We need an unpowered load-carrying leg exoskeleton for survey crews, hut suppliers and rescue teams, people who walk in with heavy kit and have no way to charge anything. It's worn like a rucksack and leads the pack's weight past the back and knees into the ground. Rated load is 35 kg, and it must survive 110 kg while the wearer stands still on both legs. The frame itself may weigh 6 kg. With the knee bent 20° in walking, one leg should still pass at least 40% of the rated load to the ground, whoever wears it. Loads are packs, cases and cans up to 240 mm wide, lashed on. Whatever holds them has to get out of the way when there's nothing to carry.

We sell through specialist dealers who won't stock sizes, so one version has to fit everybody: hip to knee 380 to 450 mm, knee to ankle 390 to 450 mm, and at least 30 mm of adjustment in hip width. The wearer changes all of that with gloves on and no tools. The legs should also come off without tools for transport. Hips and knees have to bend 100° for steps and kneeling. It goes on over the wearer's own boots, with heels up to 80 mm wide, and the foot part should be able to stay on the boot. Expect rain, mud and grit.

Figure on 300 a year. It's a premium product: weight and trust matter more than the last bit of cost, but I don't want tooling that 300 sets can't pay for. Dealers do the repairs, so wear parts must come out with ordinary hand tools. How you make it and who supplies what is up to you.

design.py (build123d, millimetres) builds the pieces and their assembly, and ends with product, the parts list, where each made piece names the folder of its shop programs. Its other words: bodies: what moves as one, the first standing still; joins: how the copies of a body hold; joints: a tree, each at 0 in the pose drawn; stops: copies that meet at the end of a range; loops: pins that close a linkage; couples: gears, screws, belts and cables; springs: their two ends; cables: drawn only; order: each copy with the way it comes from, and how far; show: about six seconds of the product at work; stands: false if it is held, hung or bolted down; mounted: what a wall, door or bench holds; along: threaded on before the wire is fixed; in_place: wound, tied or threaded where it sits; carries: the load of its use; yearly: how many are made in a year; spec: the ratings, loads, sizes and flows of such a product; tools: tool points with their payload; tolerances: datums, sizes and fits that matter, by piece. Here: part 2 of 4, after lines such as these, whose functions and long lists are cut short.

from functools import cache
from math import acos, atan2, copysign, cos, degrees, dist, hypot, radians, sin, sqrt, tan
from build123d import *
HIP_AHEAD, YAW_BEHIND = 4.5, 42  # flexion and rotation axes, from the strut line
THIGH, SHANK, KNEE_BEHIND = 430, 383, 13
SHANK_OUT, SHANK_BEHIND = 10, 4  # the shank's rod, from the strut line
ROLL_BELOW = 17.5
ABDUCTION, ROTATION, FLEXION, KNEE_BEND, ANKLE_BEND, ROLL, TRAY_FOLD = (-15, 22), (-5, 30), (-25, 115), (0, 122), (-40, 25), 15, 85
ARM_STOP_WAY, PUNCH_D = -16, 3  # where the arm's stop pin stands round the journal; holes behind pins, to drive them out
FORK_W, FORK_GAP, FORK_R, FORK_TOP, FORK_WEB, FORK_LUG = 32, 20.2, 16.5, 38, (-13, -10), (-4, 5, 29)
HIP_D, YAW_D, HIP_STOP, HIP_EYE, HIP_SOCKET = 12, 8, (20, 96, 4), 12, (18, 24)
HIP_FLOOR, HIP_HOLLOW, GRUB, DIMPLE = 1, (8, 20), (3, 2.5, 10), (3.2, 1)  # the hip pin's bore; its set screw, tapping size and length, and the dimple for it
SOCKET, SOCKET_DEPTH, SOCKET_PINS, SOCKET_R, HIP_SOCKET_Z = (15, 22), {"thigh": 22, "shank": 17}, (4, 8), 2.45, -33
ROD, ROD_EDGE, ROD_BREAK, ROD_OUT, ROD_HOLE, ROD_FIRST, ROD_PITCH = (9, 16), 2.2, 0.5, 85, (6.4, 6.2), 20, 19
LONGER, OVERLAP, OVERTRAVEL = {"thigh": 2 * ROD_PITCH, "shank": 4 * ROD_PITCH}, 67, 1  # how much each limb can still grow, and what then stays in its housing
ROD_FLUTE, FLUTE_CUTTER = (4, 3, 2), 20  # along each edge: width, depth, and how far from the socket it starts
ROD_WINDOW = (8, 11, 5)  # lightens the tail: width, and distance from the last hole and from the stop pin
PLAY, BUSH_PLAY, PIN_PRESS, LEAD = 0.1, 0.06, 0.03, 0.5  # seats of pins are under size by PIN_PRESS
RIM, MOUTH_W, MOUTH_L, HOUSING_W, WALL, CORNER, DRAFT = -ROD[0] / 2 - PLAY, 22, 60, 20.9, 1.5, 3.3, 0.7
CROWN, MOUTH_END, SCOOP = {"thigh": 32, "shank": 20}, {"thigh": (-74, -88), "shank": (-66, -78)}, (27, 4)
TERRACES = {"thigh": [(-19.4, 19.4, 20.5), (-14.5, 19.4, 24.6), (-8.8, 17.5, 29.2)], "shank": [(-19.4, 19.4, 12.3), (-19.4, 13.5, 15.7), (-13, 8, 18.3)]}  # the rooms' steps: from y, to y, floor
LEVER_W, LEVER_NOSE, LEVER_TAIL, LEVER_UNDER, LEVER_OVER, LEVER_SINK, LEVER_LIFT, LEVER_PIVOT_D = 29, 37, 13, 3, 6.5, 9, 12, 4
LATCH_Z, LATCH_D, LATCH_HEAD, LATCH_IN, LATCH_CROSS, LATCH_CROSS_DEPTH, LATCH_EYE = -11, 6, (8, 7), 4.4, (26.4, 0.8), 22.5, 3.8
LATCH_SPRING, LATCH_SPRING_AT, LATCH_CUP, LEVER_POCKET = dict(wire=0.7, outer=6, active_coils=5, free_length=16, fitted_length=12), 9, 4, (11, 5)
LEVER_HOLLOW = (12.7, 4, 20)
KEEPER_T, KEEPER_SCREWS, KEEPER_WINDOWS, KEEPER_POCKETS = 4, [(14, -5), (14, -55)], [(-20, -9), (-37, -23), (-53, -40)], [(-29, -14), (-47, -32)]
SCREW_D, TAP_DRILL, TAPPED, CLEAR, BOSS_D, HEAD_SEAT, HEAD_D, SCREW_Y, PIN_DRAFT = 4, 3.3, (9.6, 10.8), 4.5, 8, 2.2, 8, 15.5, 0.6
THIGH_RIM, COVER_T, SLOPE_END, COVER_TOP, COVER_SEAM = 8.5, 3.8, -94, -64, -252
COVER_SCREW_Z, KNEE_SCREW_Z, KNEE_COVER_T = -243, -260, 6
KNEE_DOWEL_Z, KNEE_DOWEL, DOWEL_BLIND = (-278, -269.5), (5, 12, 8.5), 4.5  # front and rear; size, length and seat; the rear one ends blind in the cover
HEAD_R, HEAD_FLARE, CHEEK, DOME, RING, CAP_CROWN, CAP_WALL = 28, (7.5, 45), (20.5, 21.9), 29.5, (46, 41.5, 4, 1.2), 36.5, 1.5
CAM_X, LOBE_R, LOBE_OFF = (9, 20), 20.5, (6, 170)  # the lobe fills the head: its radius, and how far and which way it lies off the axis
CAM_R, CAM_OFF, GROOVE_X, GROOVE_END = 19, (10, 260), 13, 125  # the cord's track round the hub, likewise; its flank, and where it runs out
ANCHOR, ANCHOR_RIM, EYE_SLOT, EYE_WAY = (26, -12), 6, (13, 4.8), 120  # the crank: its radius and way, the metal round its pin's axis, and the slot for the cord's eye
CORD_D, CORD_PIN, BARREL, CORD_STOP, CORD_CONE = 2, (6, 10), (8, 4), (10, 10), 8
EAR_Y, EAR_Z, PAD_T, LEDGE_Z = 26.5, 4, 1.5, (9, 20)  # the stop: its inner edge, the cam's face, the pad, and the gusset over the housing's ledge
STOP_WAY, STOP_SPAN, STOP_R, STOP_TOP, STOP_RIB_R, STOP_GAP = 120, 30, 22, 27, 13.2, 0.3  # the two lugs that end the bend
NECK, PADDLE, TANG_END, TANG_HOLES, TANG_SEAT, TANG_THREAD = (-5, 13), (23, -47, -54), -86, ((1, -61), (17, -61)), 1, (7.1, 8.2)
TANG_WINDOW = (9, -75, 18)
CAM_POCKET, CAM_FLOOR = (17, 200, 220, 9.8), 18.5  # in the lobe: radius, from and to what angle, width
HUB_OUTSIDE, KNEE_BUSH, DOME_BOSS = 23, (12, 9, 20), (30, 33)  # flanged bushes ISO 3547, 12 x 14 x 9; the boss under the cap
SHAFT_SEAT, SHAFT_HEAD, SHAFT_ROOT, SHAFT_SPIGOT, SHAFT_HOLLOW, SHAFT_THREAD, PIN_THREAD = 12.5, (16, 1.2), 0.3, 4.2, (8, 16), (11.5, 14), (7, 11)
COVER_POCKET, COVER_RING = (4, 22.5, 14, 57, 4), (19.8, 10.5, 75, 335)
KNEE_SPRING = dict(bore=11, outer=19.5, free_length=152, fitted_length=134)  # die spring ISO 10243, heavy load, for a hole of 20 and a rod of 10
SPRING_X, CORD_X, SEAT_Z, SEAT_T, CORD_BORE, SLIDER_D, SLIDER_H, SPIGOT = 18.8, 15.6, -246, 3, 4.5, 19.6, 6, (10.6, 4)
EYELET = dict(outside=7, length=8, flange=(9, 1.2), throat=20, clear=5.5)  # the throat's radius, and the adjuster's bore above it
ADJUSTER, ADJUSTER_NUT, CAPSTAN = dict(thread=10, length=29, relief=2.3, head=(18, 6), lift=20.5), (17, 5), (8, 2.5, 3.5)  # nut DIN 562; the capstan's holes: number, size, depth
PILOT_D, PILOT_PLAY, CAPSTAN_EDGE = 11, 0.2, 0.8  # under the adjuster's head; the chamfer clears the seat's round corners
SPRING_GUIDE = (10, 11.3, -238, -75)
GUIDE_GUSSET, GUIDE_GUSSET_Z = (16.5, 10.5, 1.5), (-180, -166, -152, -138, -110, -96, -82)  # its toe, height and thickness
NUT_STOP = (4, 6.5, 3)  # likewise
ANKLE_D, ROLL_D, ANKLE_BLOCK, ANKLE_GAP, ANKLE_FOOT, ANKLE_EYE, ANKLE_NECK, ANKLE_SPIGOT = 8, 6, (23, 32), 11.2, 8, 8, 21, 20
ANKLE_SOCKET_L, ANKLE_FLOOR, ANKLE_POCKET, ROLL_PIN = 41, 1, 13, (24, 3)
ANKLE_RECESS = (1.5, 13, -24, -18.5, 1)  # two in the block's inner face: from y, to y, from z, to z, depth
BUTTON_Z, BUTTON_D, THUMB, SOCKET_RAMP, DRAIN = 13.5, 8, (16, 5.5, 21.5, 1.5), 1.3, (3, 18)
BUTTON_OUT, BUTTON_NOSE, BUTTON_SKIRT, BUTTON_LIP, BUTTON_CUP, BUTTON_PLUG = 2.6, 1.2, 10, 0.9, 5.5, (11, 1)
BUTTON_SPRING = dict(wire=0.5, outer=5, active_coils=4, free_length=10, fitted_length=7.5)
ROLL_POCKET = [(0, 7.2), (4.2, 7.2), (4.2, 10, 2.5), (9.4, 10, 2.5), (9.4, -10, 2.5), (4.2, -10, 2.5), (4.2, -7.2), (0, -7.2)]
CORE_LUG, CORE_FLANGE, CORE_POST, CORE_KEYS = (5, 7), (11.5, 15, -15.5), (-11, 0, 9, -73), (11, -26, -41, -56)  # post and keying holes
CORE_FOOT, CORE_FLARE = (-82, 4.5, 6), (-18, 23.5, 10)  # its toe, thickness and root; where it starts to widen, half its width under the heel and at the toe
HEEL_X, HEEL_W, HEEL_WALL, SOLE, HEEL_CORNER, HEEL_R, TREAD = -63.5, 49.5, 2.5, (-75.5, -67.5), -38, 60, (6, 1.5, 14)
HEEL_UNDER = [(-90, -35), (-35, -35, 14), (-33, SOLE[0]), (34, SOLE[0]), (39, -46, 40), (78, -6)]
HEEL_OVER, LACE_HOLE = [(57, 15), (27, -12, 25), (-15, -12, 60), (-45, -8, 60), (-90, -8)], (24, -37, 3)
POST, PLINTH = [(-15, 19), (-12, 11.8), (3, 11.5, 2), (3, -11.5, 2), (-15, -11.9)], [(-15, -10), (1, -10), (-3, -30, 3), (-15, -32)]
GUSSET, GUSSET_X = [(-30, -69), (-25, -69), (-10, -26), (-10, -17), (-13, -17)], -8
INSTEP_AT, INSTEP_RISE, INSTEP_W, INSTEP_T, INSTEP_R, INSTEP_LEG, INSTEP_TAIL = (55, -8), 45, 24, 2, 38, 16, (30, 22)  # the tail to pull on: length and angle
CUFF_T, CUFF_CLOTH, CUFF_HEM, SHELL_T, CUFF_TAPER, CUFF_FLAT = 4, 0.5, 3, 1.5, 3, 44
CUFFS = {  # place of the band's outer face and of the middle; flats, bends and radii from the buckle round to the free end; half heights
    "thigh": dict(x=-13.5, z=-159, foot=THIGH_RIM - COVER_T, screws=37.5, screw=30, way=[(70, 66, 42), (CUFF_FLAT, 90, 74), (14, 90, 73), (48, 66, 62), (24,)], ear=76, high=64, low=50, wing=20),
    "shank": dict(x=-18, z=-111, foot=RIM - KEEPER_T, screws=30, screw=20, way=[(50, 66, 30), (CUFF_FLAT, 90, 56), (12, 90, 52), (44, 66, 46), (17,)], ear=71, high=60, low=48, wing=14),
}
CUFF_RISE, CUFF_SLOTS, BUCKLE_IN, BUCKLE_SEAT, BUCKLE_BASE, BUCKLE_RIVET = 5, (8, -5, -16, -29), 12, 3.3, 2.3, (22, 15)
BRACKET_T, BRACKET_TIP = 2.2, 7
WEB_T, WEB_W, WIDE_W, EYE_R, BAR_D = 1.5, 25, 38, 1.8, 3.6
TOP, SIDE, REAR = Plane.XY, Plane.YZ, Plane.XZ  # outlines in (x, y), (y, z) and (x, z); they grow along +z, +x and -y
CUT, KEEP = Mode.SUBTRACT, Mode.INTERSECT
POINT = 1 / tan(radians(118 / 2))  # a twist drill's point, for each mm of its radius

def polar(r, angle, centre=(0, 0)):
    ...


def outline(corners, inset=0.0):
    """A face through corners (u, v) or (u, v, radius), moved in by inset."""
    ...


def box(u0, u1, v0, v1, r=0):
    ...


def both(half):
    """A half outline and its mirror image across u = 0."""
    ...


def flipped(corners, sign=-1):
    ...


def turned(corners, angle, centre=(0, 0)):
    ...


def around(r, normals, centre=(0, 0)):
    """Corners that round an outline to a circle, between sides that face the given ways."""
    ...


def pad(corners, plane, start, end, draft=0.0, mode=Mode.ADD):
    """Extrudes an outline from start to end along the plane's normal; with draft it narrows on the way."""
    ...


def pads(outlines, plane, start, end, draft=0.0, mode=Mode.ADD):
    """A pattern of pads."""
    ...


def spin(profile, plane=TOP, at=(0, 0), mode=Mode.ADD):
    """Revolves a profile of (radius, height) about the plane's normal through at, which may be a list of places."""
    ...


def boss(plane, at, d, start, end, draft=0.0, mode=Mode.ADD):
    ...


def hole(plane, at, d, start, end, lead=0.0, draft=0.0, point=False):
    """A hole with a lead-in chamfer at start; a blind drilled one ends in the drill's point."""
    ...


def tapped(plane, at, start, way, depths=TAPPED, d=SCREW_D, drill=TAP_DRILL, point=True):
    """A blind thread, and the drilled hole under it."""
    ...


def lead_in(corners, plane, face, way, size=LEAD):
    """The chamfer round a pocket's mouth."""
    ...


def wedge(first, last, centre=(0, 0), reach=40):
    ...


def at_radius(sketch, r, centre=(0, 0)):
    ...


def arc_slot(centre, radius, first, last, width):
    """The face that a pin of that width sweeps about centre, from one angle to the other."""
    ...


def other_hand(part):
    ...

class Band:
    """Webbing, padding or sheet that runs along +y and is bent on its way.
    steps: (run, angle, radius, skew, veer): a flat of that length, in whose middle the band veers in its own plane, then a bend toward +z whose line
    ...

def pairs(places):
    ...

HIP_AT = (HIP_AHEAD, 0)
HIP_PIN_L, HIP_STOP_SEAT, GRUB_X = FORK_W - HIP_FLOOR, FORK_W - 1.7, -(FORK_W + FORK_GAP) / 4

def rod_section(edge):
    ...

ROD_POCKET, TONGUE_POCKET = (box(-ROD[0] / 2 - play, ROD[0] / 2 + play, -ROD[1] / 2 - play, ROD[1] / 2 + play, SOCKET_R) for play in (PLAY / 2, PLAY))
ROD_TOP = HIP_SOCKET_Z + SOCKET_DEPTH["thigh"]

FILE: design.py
@cache
def make_hip_socket():
    """With 35 kg on one leg: 50 MPa at the edges of its two bushes, which span 20, and at most 180, with no help from friction, in the corners of its mouth, where the rod prises."""
    (thick, half), (reach, place, size) = (v / 2 for v in HIP_SOCKET), HIP_STOP
    horn = turned([(reach + 0.8, -size / 2 - 5, 2), (reach + 0.8, -size / 2)], place - FLEXION[1], HIP_AT)
    shoulder = (FORK_LUG[0] + (half + HIP_AHEAD) * sin(radians(FLEXION[0]))) / cos(radians(FLEXION[0]))
    roots = turned([(8, -size / 2)], place - FLEXION[1], HIP_AT) + turned([(-8, FORK_LUG[0])], -FLEXION[0], HIP_AT)
    with BuildPart() as p:
        with BuildSketch(SIDE) as side:
            with Locations(HIP_AT):
                Circle(HIP_EYE)
            add(outline([(-half, HIP_SOCKET_Z), (half, HIP_SOCKET_Z), (half, -17, 5), *horn, *roots, (-half, shoulder)]))
            fillet(side.vertices().filter_by(lambda v: abs(hypot(v.X - HIP_AT[0], v.Y) - HIP_EYE) < 1e-4 and abs(v.Y) > 0.1), 2.5)
        extrude(amount=thick, both=True)
        hole(SIDE, HIP_AT, HIP_D + 2, thick, -thick, 0.4)
        pad(ROD_POCKET, TOP, HIP_SOCKET_Z, ROD_TOP, mode=CUT)
        lead_in(ROD_POCKET, TOP, HIP_SOCKET_Z, 1)
        for s in (-1, 1):
            hole(SIDE, (s * SOCKET_PINS[0], ROD_TOP - SOCKET_PINS[1]), 3, thick, -thick)
    return p.part


ROD_L = {limb: SOCKET_DEPTH[limb] + ROD_OUT + more + OVERLAP for limb, more in LONGER.items()}
ROD_STOP = {limb: SOCKET_DEPTH[limb] + ROD_OUT + more + OVERTRAVEL + MOUTH_L + 1.5 for limb, more in LONGER.items()}


def flute_span(limb):
    return ROD_FLUTE[2] - ROD_STOP[limb], -SOCKET_DEPTH[limb] - ROD_FLUTE[2]


@cache
def rod(limb):
    """The hip stands 130 outside its root, so the thigh's rod is bent across its flat: 40 N m with 35 kg on one leg."""
    x, y, deep, socket = ROD[0] / 2, ROD[1] / 2, ROD_EDGE + 1, SOCKET_DEPTH[limb]
    with BuildPart() as p:
        pad(rod_section(ROD_BREAK), TOP, 0, -ROD_L[limb])
        for s, t in pairs([(1, 1), (1, -1)]):  # the corners are relieved for the socket
            pad([(s * (x - deep), t * (y + 1)), (s * (x + 1), t * (y - deep)), (s * (x + 1), t * (y + 1))], TOP, 0, -socket, mode=CUT)
            spin([(0, s * (x - deep)), (deep + 1, s * (x + 1)), (0, s * (x + 1))], SIDE, (t * (y + 1), -socket), CUT)
        pads([flipped([(x - LEAD - 1, 1), (x + 1, 1), (x + 1, -LEAD - 1)], s) for s in (-1, 1)], REAR, -ROD[1], ROD[1], mode=CUT)
        last = LATCH_Z - socket - ROD_OUT - LONGER[limb]
        for z in range(-socket - ROD_FIRST, last - 1, -ROD_PITCH):
            pad(box(-ROD_HOLE[0] / 2, ROD_HOLE[0] / 2, z - ROD_HOLE[1] / 2, z + ROD_HOLE[1] / 2, 2.5), SIDE, -ROD[0], ROD[0], mode=CUT)
        pad(box(-ROD_WINDOW[0] / 2, ROD_WINDOW[0] / 2, ROD_WINDOW[2] - ROD_STOP[limb], last - ROD_WINDOW[1], 2.5), SIDE, -ROD[0], ROD[0], mode=CUT)
        for s in (-1, 1):
            pad(flipped(box(y - ROD_FLUTE[1], y + FLUTE_CUTTER, *flute_span(limb), FLUTE_CUTTER / 2), s), SIDE, -ROD_FLUTE[0] / 2, ROD_FLUTE[0] / 2, mode=CUT)
            hole(SIDE, (s * SOCKET_PINS[0], -SOCKET_PINS[1]), 3, ROD[0], -ROD[0])
        hole(REAR, (0, -ROD_STOP[limb]), 3, ROD[1], -ROD[1])
    return p.part


@cache
def make_thigh_rod():
    return rod("thigh")


@cache
def make_shank_rod():
    return rod("shank")


def pin_profile(d, length):
    r = d / 2
    return [(r - 0.3, 0), (r, 0.3), (r, length - LEAD), (r - 0.15, length)]


def pull_pin(d, length):
    """A ground pin for a blind seat, tapped M4 so that it can be drawn out."""
    with BuildPart() as p:
        spin([(0, 0), *pin_profile(d, length), (0, length)])
        hole(TOP, (0, 0), 4, 0, PIN_THREAD[0], 0.4)
        hole(TOP, (0, 0), 3.3, *PIN_THREAD, point=True)
    return p.part


DIMPLE_AT = GRUB_X + FORK_W / 2 - 0.3
GRUB_TIP = HIP_D / 2 - DIMPLE[1] - (DIMPLE[0] / 2 - 0.38 * GRUB[0]) * POINT


@cache
def make_hip_pin():
    """Hollow; it is pressed in with its dimple toward the set screw."""
    length, r = HIP_PIN_L - 0.7, HIP_D / 2
    with BuildPart() as p:
        add(pull_pin(HIP_D, length))
        hole(TOP, (0, 0), HIP_HOLLOW[0], length, length - HIP_HOLLOW[1], point=True)
        spin([(0, r + 1), (DIMPLE[0] / 2, r + 1), (DIMPLE[0] / 2, r - DIMPLE[1]), (0, r - DIMPLE[1] - DIMPLE[0] / 2 * POINT)], SIDE, (0, DIMPLE_AT), CUT)
    return p.part


ANKLE_PIN_L = ANKLE_BLOCK[0] - 1.2


@cache
def make_ankle_pin():
    return pull_pin(ANKLE_D, ANKLE_PIN_L - 0.5)


# ---------------------------------------------------------------- housings: z = 0 at the mouth, the rod comes in from +z
MOUTH_Z = HIP_SOCKET_Z - ROD_OUT
SHANK_MOUTH = SHANK - ANKLE_NECK - ANKLE_SOCKET_L - ROD_OUT
KNEE = (-KNEE_BEHIND, -THIGH - MOUTH_Z)
SHANK_KNEE = (KNEE_BEHIND - SHANK_BEHIND, -SHANK_MOUTH)
GUIDE_Y, BED = ROD[1] / 2 + PLAY, ROD[0] / 2 + PLAY
LEVER_Z = LATCH_Z - 26
RECESS = box(-LEVER_W / 2 - 0.3, LEVER_W / 2 + 0.3, LEVER_Z - LEVER_TAIL - 2.3, 5, 1.7)
TANG = [(NECK[1], PADDLE[1], 4), (PADDLE[0], PADDLE[2], 4), (PADDLE[0], TANG_END, 4), (NECK[0], TANG_END, 4)]
INSIDE, LUG_Y = HOUSING_W - WALL, SCREW_Y - BOSS_D / 2
CUFF_SCREWS = {limb: pairs([(SCREW_Y, c["z"] + s * c["screws"]) for s in (-1, 1)]) for limb, c in CUFFS.items()}
COVER_SCREWS, KNEE_SCREWS, KNEE_DOWELS = pairs([(SCREW_Y, COVER_SCREW_Z)]), pairs([(SCREW_Y, KNEE_SCREW_Z)]), list(zip((SCREW_Y, -SCREW_Y), KNEE_DOWEL_Z))


def in_shank(corners):
    """From the knee's frame to the shank housing's."""
    return turned(corners, 180, SHANK_KNEE)


def section(z, ahead, behind=None):
    """A housing's section from its halves toward +y and -y; it is 1 wider than the plan that trims it."""
    return TOP.offset(z) * outline([*ahead, *((c[0], -c[1], *c[2:]) for c in (behind or ahead)[::-1])])


def mouth_half(crown, w=MOUTH_W):
    return [(RIM, w + 1), (crown - 4, w + 1), (crown - 1.2, w - 2.6, 1.5), (crown, 13, 12)]


def fluted_half(crown, eaves):
    rise = min(1.8, (crown - eaves) / 3)
    return [(RIM, HOUSING_W + 1), (eaves - rise / 3.4, HOUSING_W + 1), (eaves + rise, HOUSING_W - 3.4, 12), (crown, 8.5, 12)]


def trim(limb, knee_end):
    """The housing's plan, from the mouth round the knee's end, and the finger scoop behind the lever."""
    side, (across, deep) = [(MOUTH_W, 0), *zip((MOUTH_W, HOUSING_W), MOUTH_END[limb])], SCOOP
    pad([*side, *knee_end, *flipped(side)[::-1]], SIDE, RIM, CROWN[limb] + 1, mode=KEEP)
    ball = (across**2 / 4 + deep**2) / (2 * deep)
    with Locations((CROWN[limb] - deep + ball, 0, RECESS[0][1] + 1.5)):
        Sphere(ball, mode=CUT)


def lever_pivot(crown):
    return crown - LEVER_SINK + LEVER_UNDER, LEVER_Z


def rooms(*rows):
    """Pockets from the open side: from y, to y, from z, to z, floor."""
    for *edges, floor in rows:
        pad(box(*edges, CORNER), SIDE, RIM - 1, floor, mode=CUT)


def mouth(crown):
    """The rod's guide with the rooms beside it, the keeper's threads, and the seats of lever, latch pin and spring."""
    floor, cup, (upper, lower) = crown - LEVER_SINK, LEVER_Z - LATCH_SPRING_AT, (z for _, z in KEEPER_SCREWS)
    span, wide, boss_r = (lower + BOSS_D / 2, upper - BOSS_D / 2), MOUTH_W - WALL, LATCH_D - 1
    pad(RECESS, SIDE, floor, crown + 1, mode=CUT)
    hole(SIDE, (0, cup), LATCH_SPRING["outer"] + 0.8, floor, floor - LATCH_CUP)
    rooms((-GUIDE_Y, GUIDE_Y, -MOUTH_L - 5, 5, BED), (-GUIDE_Y, GUIDE_Y, 2.5 - MOUTH_L, cup + 10, floor - LATCH_CUP - WALL),
          (boss_r, wide, *span, floor - WALL), (-wide, -boss_r, *span, floor - WALL), (-12, 12, cup + boss_r, LATCH_Z - boss_r, floor - WALL))
    hole(SIDE, (0, LATCH_Z), LATCH_D + 0.1, floor, BED, 0.3)
    hole(REAR, lever_pivot(crown), LEVER_PIVOT_D, 30, -30)
    tapped(SIDE, pairs(KEEPER_SCREWS), RIM, 1)


def bays(limb, screws, end):
    """Terraced rooms between the screws' lugs, and the channel through them; the deepest step keeps clear of the finger scoop."""
    stations = sorted({z for _, z in screws}, reverse=True)
    spans = list(zip((z + BOSS_D / 2 for z in stations), (-MOUTH_L, *(z - BOSS_D / 2 for z in stations))))
    for (y0, y1, floor), top in zip(TERRACES[limb], (-MOUTH_L, -MOUTH_L, -MOUTH_L - 6)):
        rooms(*((y0, y1, z0, min(z1, top), floor) for z0, z1 in spans), (max(y0, -LUG_Y), min(y1, LUG_Y), end, top, floor))


def head_outline(half):
    """The knee head between two straight sides, about the knee: chamfer, round and flare."""
    flare, front, rear = 180 - degrees(atan2(HEAD_FLARE[1], HEAD_FLARE[0]) - acos(HEAD_R / hypot(*HEAD_FLARE))), KNEE_BEHIND + half, KNEE_BEHIND - half
    return [(front, front - HEAD_R * sqrt(2), 6), *around(HEAD_R, (315, 225, flare)), (rear, (HEAD_R - rear * cos(radians(flare))) / sin(radians(flare)), 8)]


THIGH_SLOPE = [(RIM - 1, -MOUTH_L), (RIM, -MOUTH_L), (THIGH_RIM, SLOPE_END), (THIGH_RIM, -400), (RIM - 1, -400)]


@cache
def thigh_form():
    """The thigh housing's outside."""
    crown, eaves, (square, fluted) = CROWN["thigh"], CHEEK[1] + 0.1, MOUTH_END["thigh"]
    limb = mouth_half(crown, HOUSING_W), fluted_half(crown, eaves)
    rows = [(2, mouth_half(crown)), (square, mouth_half(crown)), (fluted, *limb), (KNEE[1] + 42, *limb), *((KNEE[1] + z, fluted_half(eaves + 2.3, eaves)) for z in (8, -32))]
    with BuildPart() as p:
        loft([section(*row) for row in rows], ruled=True)
        pad(box(-50, 0, KNEE[1] - 32, KNEE[1] + 50), SIDE, 0, CHEEK[1])
        spin([(0, CHEEK[1] - 0.4), (HEAD_R + 0.4, CHEEK[1] - 0.4), (RING[0] / 2 + 0.5, DOME, 2), (0, DOME)], SIDE, KNEE)
        trim("thigh", turned(head_outline(HOUSING_W), 0, KNEE))
        pad(THIGH_SLOPE, REAR, -60, 60, mode=CUT)
    return p.part


THRUST_FACES = (THIGH_RIM, STOP_TOP + STOP_GAP)  # the bushes' flanges run on the knee cover and on the housing's cheek
HUB_FACES = (THRUST_FACES[0] + PLAY + 1, THRUST_FACES[1] - PLAY - 1)
STOP_LUGS = [(way - STOP_SPAN / 2, way + STOP_SPAN / 2) for way in (STOP_WAY, STOP_WAY + 180)]
STOP_RIBS = [(last + 2, first + 180 - KNEE_BEND[1]) for first, last in STOP_LUGS]
PILOT_SEAT = PILOT_D / 2 + PILOT_PLAY

@cache
def make_right_thigh_housing():
    """Bent sideways by 32 N m under its mouth, 75 MPa. The cam's two lugs land on ribs in its cheek: 3.7 kN each, 90 MPa, with 35 kg on one bent leg."""
    crown, lug, (_, middle, deep) = CROWN["thigh"], BOSS_D / 2, (floor for *_, floor in TERRACES["thigh"])
    seat, shelf, front = SEAT_Z - SEAT_T, KNEE[1] + 37, KNEE_BEHIND + INSIDE
    cam_slot = [(-LUG_Y, seat, CORNER), (LUG_Y, seat, CORNER), (LUG_Y, KNEE_DOWEL_Z[0] - lug - 1, 3), (INSIDE, KNEE_DOWEL_Z[0] - lug - 1, CORNER),
                *turned([(front, LEDGE_Z[1], CORNER), (EAR_Y, LEDGE_Z[0]), (EAR_Y, EAR_Z + PAD_T), (40, EAR_Z + PAD_T), (40, -45), (-45, -45)], 0, KNEE), (-60, shelf), (-LUG_Y, shelf, 3)]
    with BuildPart() as p:
        add(thigh_form())
        boss(SIDE, KNEE, DOME_BOSS[0], DOME - 1, DOME_BOSS[1])
        mouth(crown)
        bays("thigh", CUFF_SCREWS["thigh"] + COVER_SCREWS, SEAT_Z)
        pad(cam_slot, SIDE, RIM, CHEEK[0], mode=CUT)
        rooms((-PILOT_SEAT, PILOT_SEAT, seat - 5, SEAT_Z + 5, SPRING_X + PILOT_SEAT), (-LUG_Y, INSIDE, shelf + WALL, KNEE_SCREW_Z - lug, CHEEK[0]),
              (-LUG_Y, LUG_Y, KNEE[1] + 26, seat, middle), (-8.8, 8.8, KNEE[1] + 41, seat, deep))
        with BuildSketch(SIDE.offset(CHEEK[0]).shift_origin((CHEEK[0], *KNEE))) as track:
            Circle(STOP_R + STOP_GAP)
            add([wedge(*rib) - Circle(STOP_RIB_R, mode=Mode.PRIVATE) for rib in STOP_RIBS], mode=CUT)
            fillet(at_radius(track, STOP_R + STOP_GAP).filter_by(lambda v: abs(v.Y) > 0.1), 2.5)
        extrude(amount=THRUST_FACES[1] - CHEEK[0], mode=CUT)
        hole(SIDE, KNEE, SHAFT_SEAT - PIN_PRESS, DOME_BOSS[1], CHEEK[0], SHAFT_ROOT)
        tapped(SIDE, CUFF_SCREWS["thigh"] + COVER_SCREWS + KNEE_SCREWS, THIGH_RIM, 1)
        hole(SIDE, KNEE_DOWELS, KNEE_DOWEL[0] - PIN_PRESS, THIGH_RIM, THIGH_RIM + KNEE_DOWEL[2], 0.3, point=True)
    return p.part


@cache
def make_left_thigh_housing():
    return other_hand(make_right_thigh_housing())


SHANK_END = [(HOUSING_W, SHANK_KNEE[1] + 54), (13, SHANK_KNEE[1] + 33.5), (-4, SHANK_KNEE[1] + 31, 30), (-HOUSING_W, SHANK_KNEE[1] + 23)]  # clears the head; the rear corner is chamfered for the deep bend
TANG_FLOOR = CAM_X[1] - SHANK_OUT
TANG_POCKET = in_shank([(NECK[1] + 0.04, -20), *((y + copysign(0.04, y), z, r) for y, z, r in TANG), (NECK[0] - 0.04, -45), (NECK[0] - 4, -42, CORNER), (NECK[0] - 4, -20)])


@cache
def shank_form():
    """The shank housing's outside."""
    crown, (square, fluted) = CROWN["shank"], MOUTH_END["shank"]
    limb = fluted_half(crown, crown - 6.5), mouth_half(crown, HOUSING_W)
    with BuildPart() as p:
        loft([section(*row) for row in [(2, mouth_half(crown)), (square, mouth_half(crown)), (fluted, *limb), (SHANK_KNEE[1] + 15, *limb)]], ruled=True)
        trim("shank", SHANK_END)
    return p.part


@cache
def make_right_shank_housing():
    """The cam's tang lies in a fitted pocket, whose walls take the knee's moment."""
    knee, middle = SHANK_KNEE[1], TERRACES["shank"][1][2]
    with BuildPart() as p:
        add(shank_form())
        mouth(CROWN["shank"])
        bays("shank", CUFF_SCREWS["shank"], -LONGER["shank"] - OVERLAP - OVERTRAVEL)
        pad(TANG_POCKET, SIDE, RIM, TANG_FLOOR, mode=CUT)
        pad([(y, knee + z, CORNER) for y, z in ((-INSIDE, 53), (-INSIDE, 25.6), (-4, 33), (10, 35.5), (10, 53))], SIDE, RIM, middle, mode=CUT)
        rooms((-11, 11, knee + 67, knee + 81, middle))
        tapped(SIDE, CUFF_SCREWS["shank"], RIM, 1)
        tapped(SIDE, in_shank(TANG_HOLES), TANG_FLOOR, 1, TANG_THREAD, point=False)
    return p.part


@cache
def make_left_shank_housing():
    return other_hand(make_right_shank_housing())


def screw_seats(places, face, thick):
    hole(SIDE, places, HEAD_D, face, face + HEAD_SEAT)
    hole(SIDE, places, CLEAR, face, face + thick)


def cored(boxes, face, depth=1.8):
    pads(boxes, SIDE, face, face + depth, 2, CUT)


@cache
def make_keeper():
    """The rod prises on its end bar with 600 N at each step: 75 MPa."""
    face = RIM - KEEPER_T
    with BuildPart() as p:
        pad(box(-MOUTH_W, MOUTH_W, -MOUTH_L, 0, 2), SIDE, RIM, face)
        pads([box(-5.5, 5.5, *span, 2.5) for span in KEEPER_WINDOWS], SIDE, face, RIM, mode=CUT)
        pads([flipped(box(8, MOUTH_W - 2, *span, 2.5), s) for s in (-1, 1) for span in KEEPER_POCKETS], SIDE, face, RIM - 1, mode=CUT)
        screw_seats(pairs(KEEPER_SCREWS), face, KEEPER_T)
    return p.part


NUT_TOP = SEAT_Z + ADJUSTER["head"][1] + ADJUSTER["lift"] + ADJUSTER_NUT[1]


def buttresses(toe, high, thick, places):
    """Drafted wedges that rise from the cover's face into both of the spring's guides."""
    middle, lean = sum(SPRING_GUIDE[:2]) / 2, high * tan(radians(DRAFT))
    ends = lambda z: ((0, box(middle, toe, z, z + thick)), (high, box(middle, middle + copysign(0.2, toe - middle), z + lean, z + thick - lean)))
    wedges = [Solid.make_loft([SIDE.offset(THIGH_RIM + up) * outline(corners).outer_wire() for up, corners in ends(z)], ruled=True) for z in places]
    add([*wedges, *(each.mirror(REAR) for each in wedges)])


@cache
def make_thigh_cover():
    """Two gusseted ribs guide the spring, and a tongue shuts the adjuster's pilot in its seat.
    A pin turns the adjuster through the slot between the screws, until its nut's corners meet two stops at the full preload."""
    face, wide, narrow = THIGH_RIM - COVER_T, HOUSING_W - 0.2, INSIDE - 0.4
    with BuildPart() as p:
        pad(both([(0, COVER_SEAM), (wide, COVER_SEAM), (wide, SLOPE_END - 0.5), (narrow, SLOPE_END - 0.5), (narrow, COVER_TOP, 2), (0, COVER_TOP)]), SIDE, THIGH_RIM, face, 1)
        pads([flipped(box(*SPRING_GUIDE), s) for s in (-1, 1)], SIDE, THIGH_RIM, SPRING_X + 0.5, 0.6)
        buttresses(*GUIDE_GUSSET, GUIDE_GUSSET_Z)
        buttresses(*NUT_STOP, [NUT_TOP + PLAY])
        pad(box(-PILOT_D / 2, PILOT_D / 2, SEAT_Z - SEAT_T, SEAT_Z - LEAD, 1), SIDE, THIGH_RIM, SPRING_X - PILOT_SEAT, 1)
        cored([box(-8, 8, z - 18, z, 1.5) for z in range(-70, -215, -20)] + [box(-17, 17, -237, -230, 1.5)], face)
        cored([flipped(box(10, 16.5, -92, -68, 1), s) for s in (-1, 1)], face)
        cored([box(-9.5, 9.5, SEAT_Z, SEAT_Z + ADJUSTER["head"][1], 1.5)], face, COVER_T)
        screw_seats(COVER_SCREWS, face, COVER_T)
        hole(SIDE, CUFF_SCREWS["thigh"], CLEAR, face, THIGH_RIM)
    return p.part


@cache
def make_shank_cover():
    """Flat, in the housing's (y, z); the left one is turned over."""
    with BuildPart() as p:
        pad([(HOUSING_W, -MOUTH_L - 0.3), *SHANK_END, (-HOUSING_W, -MOUTH_L - 0.3)], TOP, 0, KEEPER_T)
        pads([box(-9, 9, z - 17, z, 2) for z in range(-66, -150, -21)], TOP, 0, KEEPER_T, mode=CUT)
        hole(TOP, in_shank(TANG_HOLES), HEAD_D, 0, KEEPER_T)
        hole(TOP, CUFF_SCREWS["shank"], CLEAR, 0, KEEPER_T)
    return p.part


# ---------------------------------------------------------------- latches: x along the pivot, y toward the nose
@cache
def make_latch_lever():
    heel = -LEVER_UNDER * tan(radians(LEVER_LIFT / 2))
    side = [(heel, -LEVER_UNDER, LEVER_UNDER), (LEVER_NOSE, -LEVER_UNDER, 0.5), (LEVER_NOSE, LEVER_OVER, 4), (-LEVER_TAIL, LEVER_OVER, 1.5), (-LEVER_TAIL, -LEVER_UNDER + (LEVER_TAIL + heel) * tan(radians(LEVER_LIFT)), 0.5)]
    with BuildPart() as p:
        pad(side, SIDE, -LEVER_W / 2, LEVER_W / 2)
        hole(SIDE, (0, 0), LEVER_PIVOT_D + 0.1, LEVER_W / 2, -LEVER_W / 2)
        hole(SIDE, LATCH_CROSS, 3, LEVER_W / 2, LEVER_W / 2 - LATCH_CROSS_DEPTH, point=True)
        hole(TOP, (0, LATCH_Z - LEVER_Z), LEVER_POCKET[0], -LEVER_UNDER, LEVER_POCKET[1])
        pad(box(-LEVER_HOLLOW[0], LEVER_HOLLOW[0], *LEVER_HOLLOW[1:], 3.3), TOP, -LEVER_UNDER, LEVER_POCKET[1], mode=CUT)
        hole(TOP, (0, -LATCH_SPRING_AT), LATCH_SPRING["outer"] + 0.8, -LEVER_UNDER, LEVER_POCKET[1])
    return p.part


def latch_reach(crown):
    """From the latch pin's tip to the underside of its head."""
    return crown - LEVER_SINK + 0.1 - (ROD[0] / 2 - LATCH_IN)


def latch_profile(crown):
    r, head, top = LATCH_D / 2, LATCH_HEAD[0] / 2, latch_reach(crown) + LATCH_HEAD[1]
    return [(r - 0.6, 0), (r, 0.6), (r, latch_reach(crown)), (head, latch_reach(crown)), (head, top - 0.5), (head - 0.5, top)]


LATCH_EYE_Z = LEVER_UNDER + LATCH_CROSS[1] - 0.1
LATCH_LIFT = turned([LATCH_CROSS], LEVER_LIFT)[0][1] - LATCH_CROSS[1]


def latch_pin(crown):
    with BuildPart() as p:
        spin([(0, 0), *latch_profile(crown), (0, latch_profile(crown)[-1][1])])
        hole(SIDE, (0, latch_reach(crown) + LATCH_EYE_Z), LATCH_EYE, 5, -5)
    return p.part


@cache
def make_thigh_latch_pin():
    return latch_pin(CROWN["thigh"])


@cache
def make_shank_latch_pin():
    return latch_pin(CROWN["shank"])


@cache
def tube(bore, outside, length):
    with BuildPart() as p:
        spin(box(bore / 2, outside / 2, 0, length))
    return p.part


def coil(sizes):
    return tube(sizes["outer"] - 2 * sizes["wire"], sizes["outer"], sizes["fitted_length"])


@cache
def make_latch_spring():
    return coil(LATCH_SPRING)


# ---------------------------------------------------------------- knee: the origin lies on its axis
CAM_CENTRE, LOBE_CENTRE, ANCHOR_AT = polar(*CAM_OFF), polar(*LOBE_OFF), polar(*ANCHOR)
CAM_W, EAR_FRONT = CAM_X[1] - CAM_X[0], head_outline(HOUSING_W - 0.2)[0]
EYELET_AT = (KNEE_BEHIND, SEAT_Z - KNEE[1])


def onto_track(place, way):
    """The cord from a place to the cam's track, which it rounds that way: its length, and the angle at which it meets the track."""
    y, z = (a - b for a, b in zip(place, CAM_CENTRE))
    return sqrt(y * y + z * z - CAM_R**2), degrees(atan2(z, y) + way * acos(CAM_R / hypot(y, z)))


# Straight, the knee lies over centre and bears the load on its stop. In stance the preloaded spring bears it: the cord pulls on a crank
# at the front of the head. As the leg folds for its swing, the crank turns under the axis and the cord lies down close round the hub.
(LOWER_SPAN, GROOVE_START), (UPPER_SPAN, WRAP_END) = onto_track(ANCHOR_AT, 1), onto_track(turned([EYELET_AT], KNEE_BEND[1])[0], -1)
TAKE_UP = LOWER_SPAN + CAM_R * radians((WRAP_END - GROOVE_START) % 360) + UPPER_SPAN - dist(ANCHOR_AT, EYELET_AT)
GROOVE_FLOOR = CAM_R - CORD_D / 2
GROOVE = [*turned([(40, ANCHOR_RIM - LOWER_SPAN), (GROOVE_FLOOR, ANCHOR_RIM - LOWER_SPAN, 2.5)], GROOVE_START, CAM_CENTRE), *around(GROOVE_FLOOR, (GROOVE_START, GROOVE_END), CAM_CENTRE),
          *turned([(GROOVE_FLOOR, 30), (50, 0)], GROOVE_END, CAM_CENTRE)]
EYE = Pos(CORD_X, *ANCHOR_AT) * Rot(EYE_WAY - 90, 0, 0)  # z runs up the eye's slot


@cache
def make_right_knee_cam():
    """The strut's sideways moment, 25 N m, goes through the hub's two lined bushes, which span 18.6: 40 MPa at their edges, and 60 at 110 kg.
    They run dry on a stainless shaft, and their flanges close the hub against dirt."""
    leg = [(NECK[0], EAR_Z), (EAR_FRONT[0], EAR_Z), EAR_FRONT, (NECK[1], NECK[1] - HEAD_R * sqrt(2), 4), *TANG]
    with BuildPart() as p:
        with BuildSketch(SIDE.offset(CAM_X[0])) as plan:
            with Locations(LOBE_CENTRE):
                Circle(LOBE_R)
            add(outline(leg))
            fillet(at_radius(plan, LOBE_R, LOBE_CENTRE), 2.5)
        extrude(amount=CAM_W)
        pad(GROOVE, SIDE, GROOVE_X, CAM_X[1], mode=CUT)
        with BuildSketch(SIDE.offset(CAM_X[1])) as lugs:
            add([wedge(*lug) & Circle(STOP_R, mode=Mode.PRIVATE) for lug in STOP_LUGS])
            Circle(HUB_OUTSIDE / 2)
            fillet(at_radius(lugs, STOP_R), 2.6)
            fillet(at_radius(lugs, HUB_OUTSIDE / 2).filter_by(lambda v: abs(v.Y) > 0.1), 1.7)
        extrude(amount=STOP_TOP - CAM_X[1])
        for face, seat in zip((CAM_X[0], STOP_TOP), HUB_FACES):
            hole(SIDE, (0, 0), KNEE_BUSH[2] + 2 * STOP_GAP, face, seat)
            hole(SIDE, (0, 0), KNEE_BUSH[0] + 2, seat, sum(HUB_FACES) / 2, 0.4)
        extrude(SIDE.offset(CAM_X[0]) * arc_slot((0, 0), *CAM_POCKET), CAM_FLOOR - CAM_X[0], dir=(1, 0, 0), mode=CUT)
        with BuildSketch(Plane(EYE)):
            SlotOverall(*EYE_SLOT, rotation=90)
        extrude(amount=EYE_SLOT[0], both=True, mode=CUT)
        hole(SIDE, ANCHOR_AT, CORD_PIN[0] - PIN_PRESS, *CAM_X, 0.3)
        hole(SIDE, list(TANG_HOLES), CLEAR, *CAM_X)
        hole(SIDE, list(TANG_HOLES), HEAD_D, CAM_X[0], CAM_X[0] + TANG_SEAT)
        hole(SIDE, TANG_WINDOW[:2], TANG_WINDOW[2], *CAM_X)
    return p.part


@cache
def make_left_knee_cam():
    return other_hand(make_right_knee_cam())


KNEE_FACE = THIGH_RIM - KNEE_COVER_T
KNEE_COVER_SCREWS, KNEE_COVER_DOWELS = (turned(places, 0, (-KNEE[0], -KNEE[1])) for places in (KNEE_SCREWS, KNEE_DOWELS))


@cache
def make_right_knee_cover():
    """Bears the shaft's inner end, and hands that load to the housing through two dowels, one each side of the load's line."""
    top, edge, (*pocket, depth), (reach, width, *sweep) = COVER_SEAM - KNEE[1] - 0.3, head_outline(HOUSING_W - 0.2), COVER_POCKET, COVER_RING
    with BuildPart() as p:
        pad([(edge[0][0], top), *edge, (edge[-1][0], top)], SIDE, KNEE_FACE, THIGH_RIM)
        hole(SIDE, (0, 0), KNEE_BUSH[0] + 0.02, THIGH_RIM, THIGH_RIM - SHAFT_SPIGOT, 0.2)
        hole(SIDE, (0, 0), CLEAR, KNEE_FACE, THIGH_RIM, 2.25)
        pad(box(*pocket, CORNER), SIDE, THIGH_RIM, THIGH_RIM - depth, mode=CUT)
        extrude(SIDE.offset(THIGH_RIM) * arc_slot((0, 0), reach, *sweep, width), depth, dir=(-1, 0, 0), mode=CUT)
        for at, deep in zip(KNEE_COVER_DOWELS, (KNEE_COVER_T, DOWEL_BLIND)):
            hole(SIDE, at, KNEE_DOWEL[0] + 0.02, THIGH_RIM, THIGH_RIM - deep, 0.3)
        screw_seats(KNEE_COVER_SCREWS, KNEE_FACE, KNEE_COVER_T)
    return p.part


@cache
def make_left_knee_cover():
    return other_hand(make_right_knee_cover())


RING_FLOOR = DOME + RING[3]


def shaft_profile(stock=0.0):
    r, seat, head, start, step, top = KNEE_BUSH[0] / 2 + stock, SHAFT_SEAT / 2 + stock, SHAFT_HEAD[0] / 2, THRUST_FACES[0] - SHAFT_SPIGOT, THRUST_FACES[1], DOME_BOSS[1]
    return [(r - 0.3 - stock, start), (r, start + 0.3 + stock), (r, step), (seat, step + 0.3), (seat, top), (head, top), (head, top + SHAFT_HEAD[1])]


@cache
def make_knee_shaft():
    """Hardened and ground for the bushes, and pressed 5.1 deep into the cheek: it can't turn with its screw, and stays there when the knee is opened."""
    with BuildPart() as p:
        profile = shaft_profile()
        spin([(0, profile[0][1]), *profile, (0, profile[-1][1])])
        hole(TOP, (0, 0), SCREW_D, profile[0][1], profile[0][1] + SHAFT_THREAD[0], 0.8)
        hole(TOP, (0, 0), TAP_DRILL, *(profile[0][1] + z for z in SHAFT_THREAD), point=True)
        hole(TOP, (0, 0), SHAFT_HOLLOW[0], profile[-1][1], profile[-1][1] - SHAFT_HOLLOW[1], point=True)
    return p.part


RING_BORE = DOME_BOSS[0] + 0.1


@cache
def make_knee_ring():
    """Takes the cap."""
    outer, seat, top = RING[0] / 2, RING[1] / 2, DOME + RING[2]
    with BuildPart() as p:
        spin([(RING_BORE / 2, DOME), (outer, DOME), (outer, top - 0.8), (outer - 0.8, top), (seat, top), (seat, RING_FLOOR), (RING_BORE / 2, RING_FLOOR)])
    return p.part


def cap_profile(wall=0.0):
    r = RING[1] / 2 - 0.1 - wall
    return [(0, RING_FLOOR), (r, RING_FLOOR), (r, DOME + RING[2] + 0.3 - wall), (r / 2, CAP_CROWN - wall, 60), (0, CAP_CROWN - wall)]


def cap_form():
    return turned_part(cap_profile())


@cache
def make_knee_cap():
    with BuildPart() as p:
        add(cap_form())
        spin(cap_profile(CAP_WALL), mode=CUT)
    return p.part


@cache
def make_stop_pad():
    """Hard nitrile sheet, 90 Shore A: the straight knee lands on it at every step."""
    with BuildPart() as p:
        pad(box(-CAM_W / 2, CAM_W / 2, EAR_Y, EAR_FRONT[0]), TOP, 0, PAD_T)
    return p.part


@cache
def make_knee_spring():
    return tube(KNEE_SPRING["bore"], KNEE_SPRING["outer"], KNEE_SPRING["fitted_length"])


def slider_profile():
    r, (spigot, length) = SLIDER_D / 2, (SPIGOT[0] / 2, SPIGOT[1])
    return [(spigot - 0.8, -length), (spigot, 0.8 - length), (spigot, 0), (r - 0.5, 0), (r, 0.5), (r, SLIDER_H)]


@cache
def make_slider():
    with BuildPart() as p:
        spin([(CORD_BORE / 2, -SPIGOT[1]), *slider_profile(), (CORD_BORE / 2, SLIDER_H)])
    return p.part


def adjuster_profile():
    r, (head, high) = ADJUSTER["thread"] / 2, ADJUSTER["head"]
    return [(r - 1, high + ADJUSTER["length"]), (r, high + ADJUSTER["length"] - 1), (r, high), (head / 2 - 0.4, high), (head / 2, high - 0.4), (head / 2, CAPSTAN_EDGE)]


def pilot_profile():
    r = PILOT_D / 2
    return [(ADJUSTER["head"][0] / 2 - CAPSTAN_EDGE, 0), (r, 0), (r, 0.3 - SEAT_T), (r - 0.3, -SEAT_T)]


CAPSTAN_WAYS = [360 * k / CAPSTAN[0] for k in range(CAPSTAN[0])]


@cache
def make_cord_adjuster():
    """A hollow capstan screw under the spring. Its square nut can't turn in the housing, and lifts the spring from slack to the preload that suits the pack.
    Its pilot passes through the housing's wall and takes the cord's side pull, so the cord bears only on the eyelet in its foot."""
    (head, high), (flange, thick) = ADJUSTER["head"], EYELET["flange"]
    with BuildPart() as p:
        spin([(0, high + ADJUSTER["length"]), *adjuster_profile(), *pilot_profile(), (0, -SEAT_T)])
        for d, deep in ((EYELET["clear"], high + ADJUSTER["length"]), (EYELET["outside"] + 0.1, EYELET["length"] + 0.3), (flange + 0.2, thick + 0.1)):
            hole(TOP, (0, 0), d, -SEAT_T, deep)
        r, floor = CAPSTAN[1] / 2, head / 2 - CAPSTAN[2]
        for way in CAPSTAN_WAYS:
            spin([(0, head), (r, head), (r, floor), (0, floor - r * POINT)], SIDE.rotated((0, 0, way)), (0, high / 2), CUT)
    return p.part


# ---------------------------------------------------------------- ankles
SOCKET_END = ANKLE_SOCKET_L - SOCKET_DEPTH["shank"]


@cache
def make_ankle_socket():
    """In the rod's frame: the rod ends at z = 0. The tongue has 0.1 of play all round and bears on its pocket's floor; its button snaps into the hole in the thumb recess."""
    depth, half, (wide, low, high, deep) = SOCKET_DEPTH["shank"], SOCKET[0] / 2, THUMB
    with BuildPart() as p:
        pad(box(-half, half, -SOCKET[1] / 2, SOCKET[1] / 2), TOP, -depth, SOCKET_END)
        pad(ROD_POCKET, TOP, -depth, 0, mode=CUT)
        lead_in(ROD_POCKET, TOP, -depth, 1)
        pad(TONGUE_POCKET, TOP, SOCKET_END, SOCKET_END - ANKLE_SPIGOT, mode=CUT)
        lead_in(TONGUE_POCKET, TOP, SOCKET_END, -1, SOCKET_RAMP)
        for s in (-1, 1):
            hole(SIDE, (s * SOCKET_PINS[0], -SOCKET_PINS[1]), 3, SOCKET[0], -SOCKET[0])
        pad(box(-wide / 2, wide / 2, low, high, 2.5), SIDE, -half, deep - half, mode=CUT)
        hole(SIDE, (0, BUTTON_Z), BUTTON_D + 0.2, -half, 0)
        hole(REAR, (0, DRAIN[1]), DRAIN[0], SOCKET[1], -SOCKET[1])
    return p.part


BUTTON_AT = ANKLE_NECK + SOCKET_END - BUTTON_Z
BUTTON_TRAVEL, PLUG_FACE = BUTTON_OUT + 0.4, ROD[0] / 2 - BUTTON_PLUG[1]


def button_profile():
    """Along the tongue's x; the skirt bears on the tongue's lip, and on the plug when it is pressed."""
    r, tip, lip = BUTTON_D / 2, -ROD[0] / 2 - BUTTON_OUT, BUTTON_LIP - ROD[0] / 2
    return [(r - 1.5 * BUTTON_NOSE, tip), (r, tip + BUTTON_NOSE), (r, lip), (BUTTON_SKIRT / 2, lip), (BUTTON_SKIRT / 2, PLUG_FACE - BUTTON_TRAVEL)]


@cache
def make_ankle_button():
    with BuildPart() as p:
        profile = button_profile()
        spin([(0, profile[0][1]), *profile, (0, profile[-1][1])])
        hole(TOP, (0, 0), BUTTON_CUP, profile[-1][1], PLUG_FACE - BUTTON_SPRING["fitted_length"])
    return p.part


@cache
def make_button_spring():
    return coil(BUTTON_SPRING)


@cache
def make_right_ankle_tongue():
    """Its two wings land on the floor of the block's slot at the ends of the range.
    The button's domed plug is flattened, which spreads it in its seat; the socket's wall then lies over it."""
    half, eye = ROD[1] / 2, ANKLE_EYE
    wing = lambda a, s: [(s * half, (ANKLE_FLOOR + half * sin(radians(a))) / cos(radians(a)), 2.5), turned([(s * ANKLE_BLOCK[1] / 2, ANKLE_FLOOR)], s * a)[0], (s * half, 16.5, 4)]
    with BuildPart() as p:
        pad([(-eye, -eye, eye), (eye, -eye, eye), *wing(ANKLE_BEND[1], 1), (half, ANKLE_NECK), (-half, ANKLE_NECK), *wing(-ANKLE_BEND[0], -1)[::-1]], SIDE, -ROD[0] / 2, ROD[0] / 2)
        pad(rod_section(ROD_EDGE), TOP, ANKLE_NECK, ANKLE_NECK + ANKLE_SPIGOT)
        hole(SIDE, (0, 0), ANKLE_D + 2, ROD[0] / 2, -ROD[0] / 2, 0.3)
        hole(SIDE, (0, BUTTON_AT), BUTTON_D + 0.1, -ROD[0], ROD[0])
        hole(SIDE, (0, BUTTON_AT), BUTTON_SKIRT + 0.2, ROD[0], BUTTON_LIP - ROD[0] / 2)
        hole(SIDE, (0, BUTTON_AT), BUTTON_PLUG[0], ROD[0], PLUG_FACE)
    return p.part


@cache
def make_left_ankle_tongue():
    return other_hand(make_right_ankle_tongue())


@cache
def make_right_ankle_block():
    """The roll pin is driven out from the front, to change a worn stirrup."""
    x, y, foot = ANKLE_BLOCK[0] / 2, ANKLE_BLOCK[1] / 2, -ROLL_BELOW - ANKLE_FOOT
    with BuildPart() as p:
        pad([(-y, foot), (y, foot), (y, y, y), (-y, y, y)], SIDE, -x, x)
        pad(box(-ANKLE_GAP / 2, ANKLE_GAP / 2, -20, 20), TOP, ANKLE_FLOOR, 20, mode=CUT)
        pad(box(-ANKLE_GAP / 2, ANKLE_GAP / 2, -ANKLE_POCKET, ANKLE_POCKET, 2.5), TOP, -ANKLE_EYE - 0.8, ANKLE_FLOOR, mode=CUT)
        pad(both(ROLL_POCKET), TOP, foot, CORE_LUG[0] + 1 - ROLL_BELOW, mode=CUT)
        pad(box(-5.5, 5.5, -ROLL_BELOW - 5.5, -ROLL_BELOW + 7, 1.7), REAR, y, y - ROLL_PIN[1], mode=CUT)
        hole(SIDE, (0, 0), ANKLE_D - PIN_PRESS, -x, ANKLE_PIN_L - x, 0.4)
        hole(REAR, (0, -ROLL_BELOW), ROLL_D - PIN_PRESS, y - ROLL_PIN[1], y - sum(ROLL_PIN) - 1, 0.4, point=True)
        hole(REAR, (0, -ROLL_BELOW), PUNCH_D, 0, -y)
        pads([flipped(box(*ANKLE_RECESS[:4], 1.7), s) for s in (-1, 1)], SIDE, -x, ANKLE_RECESS[4] - x, mode=CUT)
    return p.part


@cache
def make_left_ankle_block():
    return other_hand(make_right_ankle_block())


@cache
def make_stirrup_core():
    """The block's foot lands on its roof at each end of the roll. It runs on under the heel, whose weight keeps the post upright.
    The foot widens as its moment grows: with the heel's middle on a stone and the post in the air, 35 kg give 26 N m and 175 MPa."""
    (lug, lug_y), (x, y, under), (x0, x1, post_y, end), (toe, sole, root), (start, wide, tip) = CORE_LUG, CORE_FLANGE, CORE_POST, CORE_FOOT, CORE_FLARE
    roof = lambda u: -(ANKLE_FOOT + u * sin(radians(ROLL))) / cos(radians(ROLL))
    half = [(x, under), (x, roof(x)), (lug, roof(lug), 2.4), (lug, lug, lug)]
    with BuildPart() as p:
        pad([(x0 - root, end), (x1, end), (x1, under, 2.5), *half, *flipped(half)[::-1], (x0, under), (x0, end + sole, root), (x0 - root, end + sole)], REAR, -y, y)
        side = [(0, end), (post_y, end), (post_y, under), (y, under), (y, roof(lug + 2)), (lug_y, roof(lug + 2)), (lug_y, 10), (0, 10)]
        pad(both(side), SIDE, toe, 20, mode=KEEP)
        pad(even_sides([(x0 - root, post_y), (start, post_y), (HEEL_X, wide, 12), (toe, tip)]), TOP, end, end + sole)
        hole(REAR, (0, 0), ROLL_D + 0.1, y, -y)
        hole(SIDE, [(0, z) for z in CORE_KEYS[1:]], CORE_KEYS[0], x0 - 1, x1 + 1)
    return p.part

def heel_plan():
    return [(HEEL_X - HEEL_W, 120), (HEEL_X - HEEL_W, HEEL_CORNER, 5), (HEEL_X, HEEL_CORNER - HEEL_W, HEEL_R), (HEEL_X + HEEL_W, HEEL_CORNER, 5), (HEEL_X + HEEL_W, 120)]


def heel_rivets():
    """Outer wing, for the strap; inner wing, for its buckle."""
    return INSTEP_AT, polar(-22, INSTEP_RISE, INSTEP_AT)


def heel_side(z):
    return HEEL_W + (z - SOLE[0]) * tan(radians(DRAFT))


WING = heel_side(HEEL_OVER[0][1] - 5)


@cache
def stirrup_form():
    with BuildPart() as p:
        pad(heel_plan(), TOP, SOLE[0], 20, -DRAFT)
        pad(POST, TOP, SOLE[0], CORE_FLANGE[2])
        with BuildPart():
            pad(PLINTH, TOP, *SOLE)
            pad([(-16, SOLE[0] - 1), (2, SOLE[0] - 1), (2, SOLE[1] - 0.8), (-16, SOLE[1] - 0.2)], REAR, 0, 40, mode=KEEP)
        pad(GUSSET, SIDE, PLINTH[0][0], GUSSET_X, 2)
        loft([TOP.offset(z) * outline(heel_plan(), HEEL_WALL + HEEL_W - heel_side(z)) for z in (SOLE[1], 21)], ruled=True, mode=CUT)
        pad(HEEL_UNDER + HEEL_OVER, SIDE, -130, 20, mode=KEEP)
        for k in range(-3, 4):
            pad(box(HEEL_X + k * TREAD[2] - TREAD[0] / 2, HEEL_X + k * TREAD[2] + TREAD[0] / 2, -50, 50), TOP, SOLE[0], SOLE[0] + TREAD[1], 15, CUT)
    return p.part


@cache
def make_right_stirrup():
    with BuildPart() as p:
        add(stirrup_form())
        add(make_stirrup_core(), mode=CUT)
        for at, s in zip(heel_rivets(), (1, -1)):
            hole(SIDE, at, 4, HEEL_X, HEEL_X + s * (HEEL_W + 3))
            hole(SIDE, LACE_HOLE[:2], LACE_HOLE[2], HEEL_X, HEEL_X + s * (HEEL_W + 3))
    return p.part


@cache
def make_left_stirrup():
    return other_hand(make_right_stirrup())


# ---------------------------------------------------------------- cuffs: y runs rearward round the leg, x down it
def tapered(way):
    """Each flat veers so much that the ring closes as a cone."""
    halves = [0, *(tan(radians(step[1] / 2)) for step in way[:-1]), 0]
    return [(*step, 0, 0)[:3] + (0, -CUFF_TAPER * (a + b) * (0 < k < len(way) - 1)) for k, (step, a, b) in enumerate(zip(way, halves, halves[1:]))]


def cuff_screws(limb):
    return [(y, s * CUFFS[limb]["screws"]) for y in (-SCREW_Y, SCREW_Y) for s in (-1, 1)]


def with_holes(band, blank, places, d):
    return Face(blank.outer_wire(), [*blank.inner_wires(), *(band.origin * Pos(v, s) * Wire.make_circle(d / 2) for s, v in places)])


def even_sides(half):
    return [*half, *((c[0], -c[1], *c[2:]) for c in half[::-1])]


@cache
def cuff_band(limb, thick=CUFF_T, lift=CUFF_CLOTH, hem=0):
    c = CUFFS[limb]
    band = Band(thick, tapered(c["way"]), lift, 1)
    m = band.middle
    half = [(0, c["low"] + 2, 10), (m(1) - 19, c["high"], 3), (m(1) - 13, c["ear"], 5), (m(1) + 13, c["ear"], 5), (m(1) + 19, c["high"], 3)]
    lower = [(m(2), c["low"], 350), (m(3), c["low"] - CUFF_RISE / 2, 900), (band.length, c["low"] - CUFF_RISE, 9)]
    upper = [(band.length, -c["low"] - CUFF_RISE, 9), (m(3), -c["low"] - CUFF_RISE / 2, 900), (m(2), -c["low"], 350)]
    return band, with_holes(band, band.blank([*half, *lower, *upper, *even_sides(half)[len(half):]], inset=hem), cuff_screws(limb), HEAD_D + 0.5)


def cuff_cloth(limb):
    return cuff_band(limb, CUFF_CLOTH, 0, CUFF_HEM)[0]


def riveted(limb, band, blank):
    """With the holes for the buckle's rivets."""
    rivets = [band.middles[0][1] * buckle_place(limb) * Pos(at) * Wire.make_circle(2) for at in pairs([BUCKLE_RIVET])]
    return band, Face(blank.outer_wire(), [*blank.inner_wires(), *rivets])


@cache
def cuff_facing(limb):
    """Loop-faced cloth, stitched round the pad's edge: it carries the cuff's pull, and the strap's hooks grip it."""
    return riveted(limb, *cuff_band(limb, CUFF_CLOTH, 0, CUFF_HEM))


@cache
def cuff_shell(limb):
    c, way = CUFFS[limb], tapered(CUFFS[limb]["way"])
    band = Band(SHELL_T, [*way[:2], (way[2][0], 0, 0, 0, way[2][4]), (c["wing"],)], -SHELL_T, 1)
    m = band.middle
    half = [(5, c["low"] - 3, 8), (m(1), c["high"] - 1, 60), (m(2), c["low"] - 5, 20), (band.length, c["low"] - 6, 13)]
    slots = [band.middles[2][1] * outline(box(-22, 22, s - 1.8, s + 1.8, 1.5)).outer_wire() for s in CUFF_SLOTS]
    return riveted(limb, band, with_holes(band, Face(band.blank(even_sides(half)).outer_wire(), slots), cuff_screws(limb), CLEAR))


def on_cuff(limb):
    return Location(Plane((CUFFS[limb]["x"], 0, CUFFS[limb]["z"]), (0, 0, -1), (-1, 0, 0)))


def sheet(band, blank):
    with BuildPart() as p:
        add(band.folded(blank))
    return p.part


@cache
def make_right_thigh_band():
    return sheet(*cuff_band("thigh"))


@cache
def make_left_thigh_band():
    return other_hand(make_right_thigh_band())


@cache
def make_right_shank_band():
    return sheet(*cuff_band("shank"))


@cache
def make_left_shank_band():
    return other_hand(make_right_shank_band())


@cache
def make_right_thigh_facing():
    return sheet(*cuff_facing("thigh"))


@cache
def make_left_thigh_facing():
    return other_hand(make_right_thigh_facing())


@cache
def make_right_shank_facing():
    return sheet(*cuff_facing("shank"))


@cache
def make_left_shank_facing():
    return other_hand(make_right_shank_facing())


@cache
def make_right_thigh_shell():
    return sheet(*cuff_shell("thigh"))


@cache
def make_left_thigh_shell():
    return other_hand(make_right_thigh_shell())


@cache
def make_right_shank_shell():
    return sheet(*cuff_shell("shank"))


@cache
def make_left_shank_shell():
    return other_hand(make_right_shank_shell())


def ramp_angle(limb, bend):
    """How far round the shell's bend the bracket's ramp lands."""
    c = CUFFS[limb]
    radius = c["way"][bend][2] + SHELL_T
    return degrees(acos(radius / (radius + c["foot"] - c["x"] - SHELL_T - BRACKET_T - 2.5)))


def bracket_rows(limb, z):
    """The bracket's two skins at height z, in (x, y) from the middle of the shell's outer face: a channel for the rod between two ramps."""
    c, (shell, _) = CUFFS[limb], cuff_shell(limb)
    foot, rail, lean = c["foot"] - c["x"] - SHELL_T, HOUSING_W - 0.6, tan(radians(1))
    under, over = [], []
    for bend, s in ((1, -1), (0, 1)):
        reach = ramp_angle(limb, bend)
        landing = shell.eye(bend) * Rot(reach if s < 0 else shell.bends[0]["angle"] - reach, 0, 0) * Pos(0, 0, -shell.bends[bend]["centre"])
        ramp = Plane(Pos(-SHELL_T - c["x"], 0, -c["z"]) * on_cuff(limb) * landing)
        depth = lambda y, out: (out + ramp.z_dir.dot(ramp.origin) - ramp.z_dir.Y * y - ramp.z_dir.Z * z) / ramp.z_dir.X
        tip, wall = ramp.origin.Y + s * BRACKET_TIP, rail - 2.4
        heel = s * (wall + 0.3 + lean * foot)
        step, notch = min(depth(s * rail, -BRACKET_T), foot - 0.4), min(depth(heel, 0), foot - BRACKET_T)
        under.append([(0, s * (wall + 0.3)), (notch, heel), (depth(tip, -0.4), tip)])
        over.append([(BRACKET_T, s * (wall - 2.2)), (foot, s * (wall - 2.2 + lean * foot)), (foot, s * (rail - 0.2)), (step, s * rail), (depth(tip, -BRACKET_T - 0.2), tip)])
    return under[0][::-1] + under[1], over[0][::-1] + over[1]


@cache
def cuff_bracket(limb):
    c = CUFFS[limb]
    high, foot, rail = c["high"] - 4, c["foot"] - c["x"] - SHELL_T, HOUSING_W
    rear, front = (CUFF_FLAT / 2 + c["way"][k][2] * sin(radians(ramp_angle(limb, k))) + BRACKET_TIP - 2 for k in (1, 0))
    span = rear - rail
    crown = [(front - 2, high - 22, 3), (rail + 1, high, 2), (-rail - 1, high, 2), (2 - rear, high - 12, 3), (2 - rear, 31, 1), (-rail - 0.25 * span, 37, 0.5), (2 - rear, 17, 1)]
    with BuildPart() as p:
        loft([TOP.offset(z) * outline(rows[0] + rows[1][::-1]) for z in (-high - 2, high + 2) for rows in [bracket_rows(limb, z)]], ruled=True)
        for y, z in cuff_screws(limb):
            boss(SIDE, (y, z), BOSS_D, 1, foot, 1)
        pad(even_sides(crown), SIDE, -40, foot + 1, DRAFT, KEEP)
        pad([(-rail - 2, 19, 1), (-rail - 0.55 * span, 5, 1), (-rail - 0.55 * span, -5, 1), (-rail - 2, -19, 1)], SIDE, foot + 1, -40, DRAFT, CUT)
        for at in cuff_screws(limb):
            hole(SIDE, at, CLEAR + 0.2, foot, -1, draft=PIN_DRAFT)
    return p.part


@cache
def make_right_thigh_bracket():
    return cuff_bracket("thigh")


@cache
def make_left_thigh_bracket():
    return other_hand(cuff_bracket("thigh"))


@cache
def make_right_shank_bracket():
    return cuff_bracket("shank")


@cache
def make_left_shank_bracket():
    return other_hand(cuff_bracket("shank"))


# ---------------------------------------------------------------- harness
HOOK = EYE_R + WEB_T


def webbing(width, steps, lift=0.0, base=0, core=None):
    band = Band(WEB_T, steps, lift, base, core)
    return band, band.strip(width)
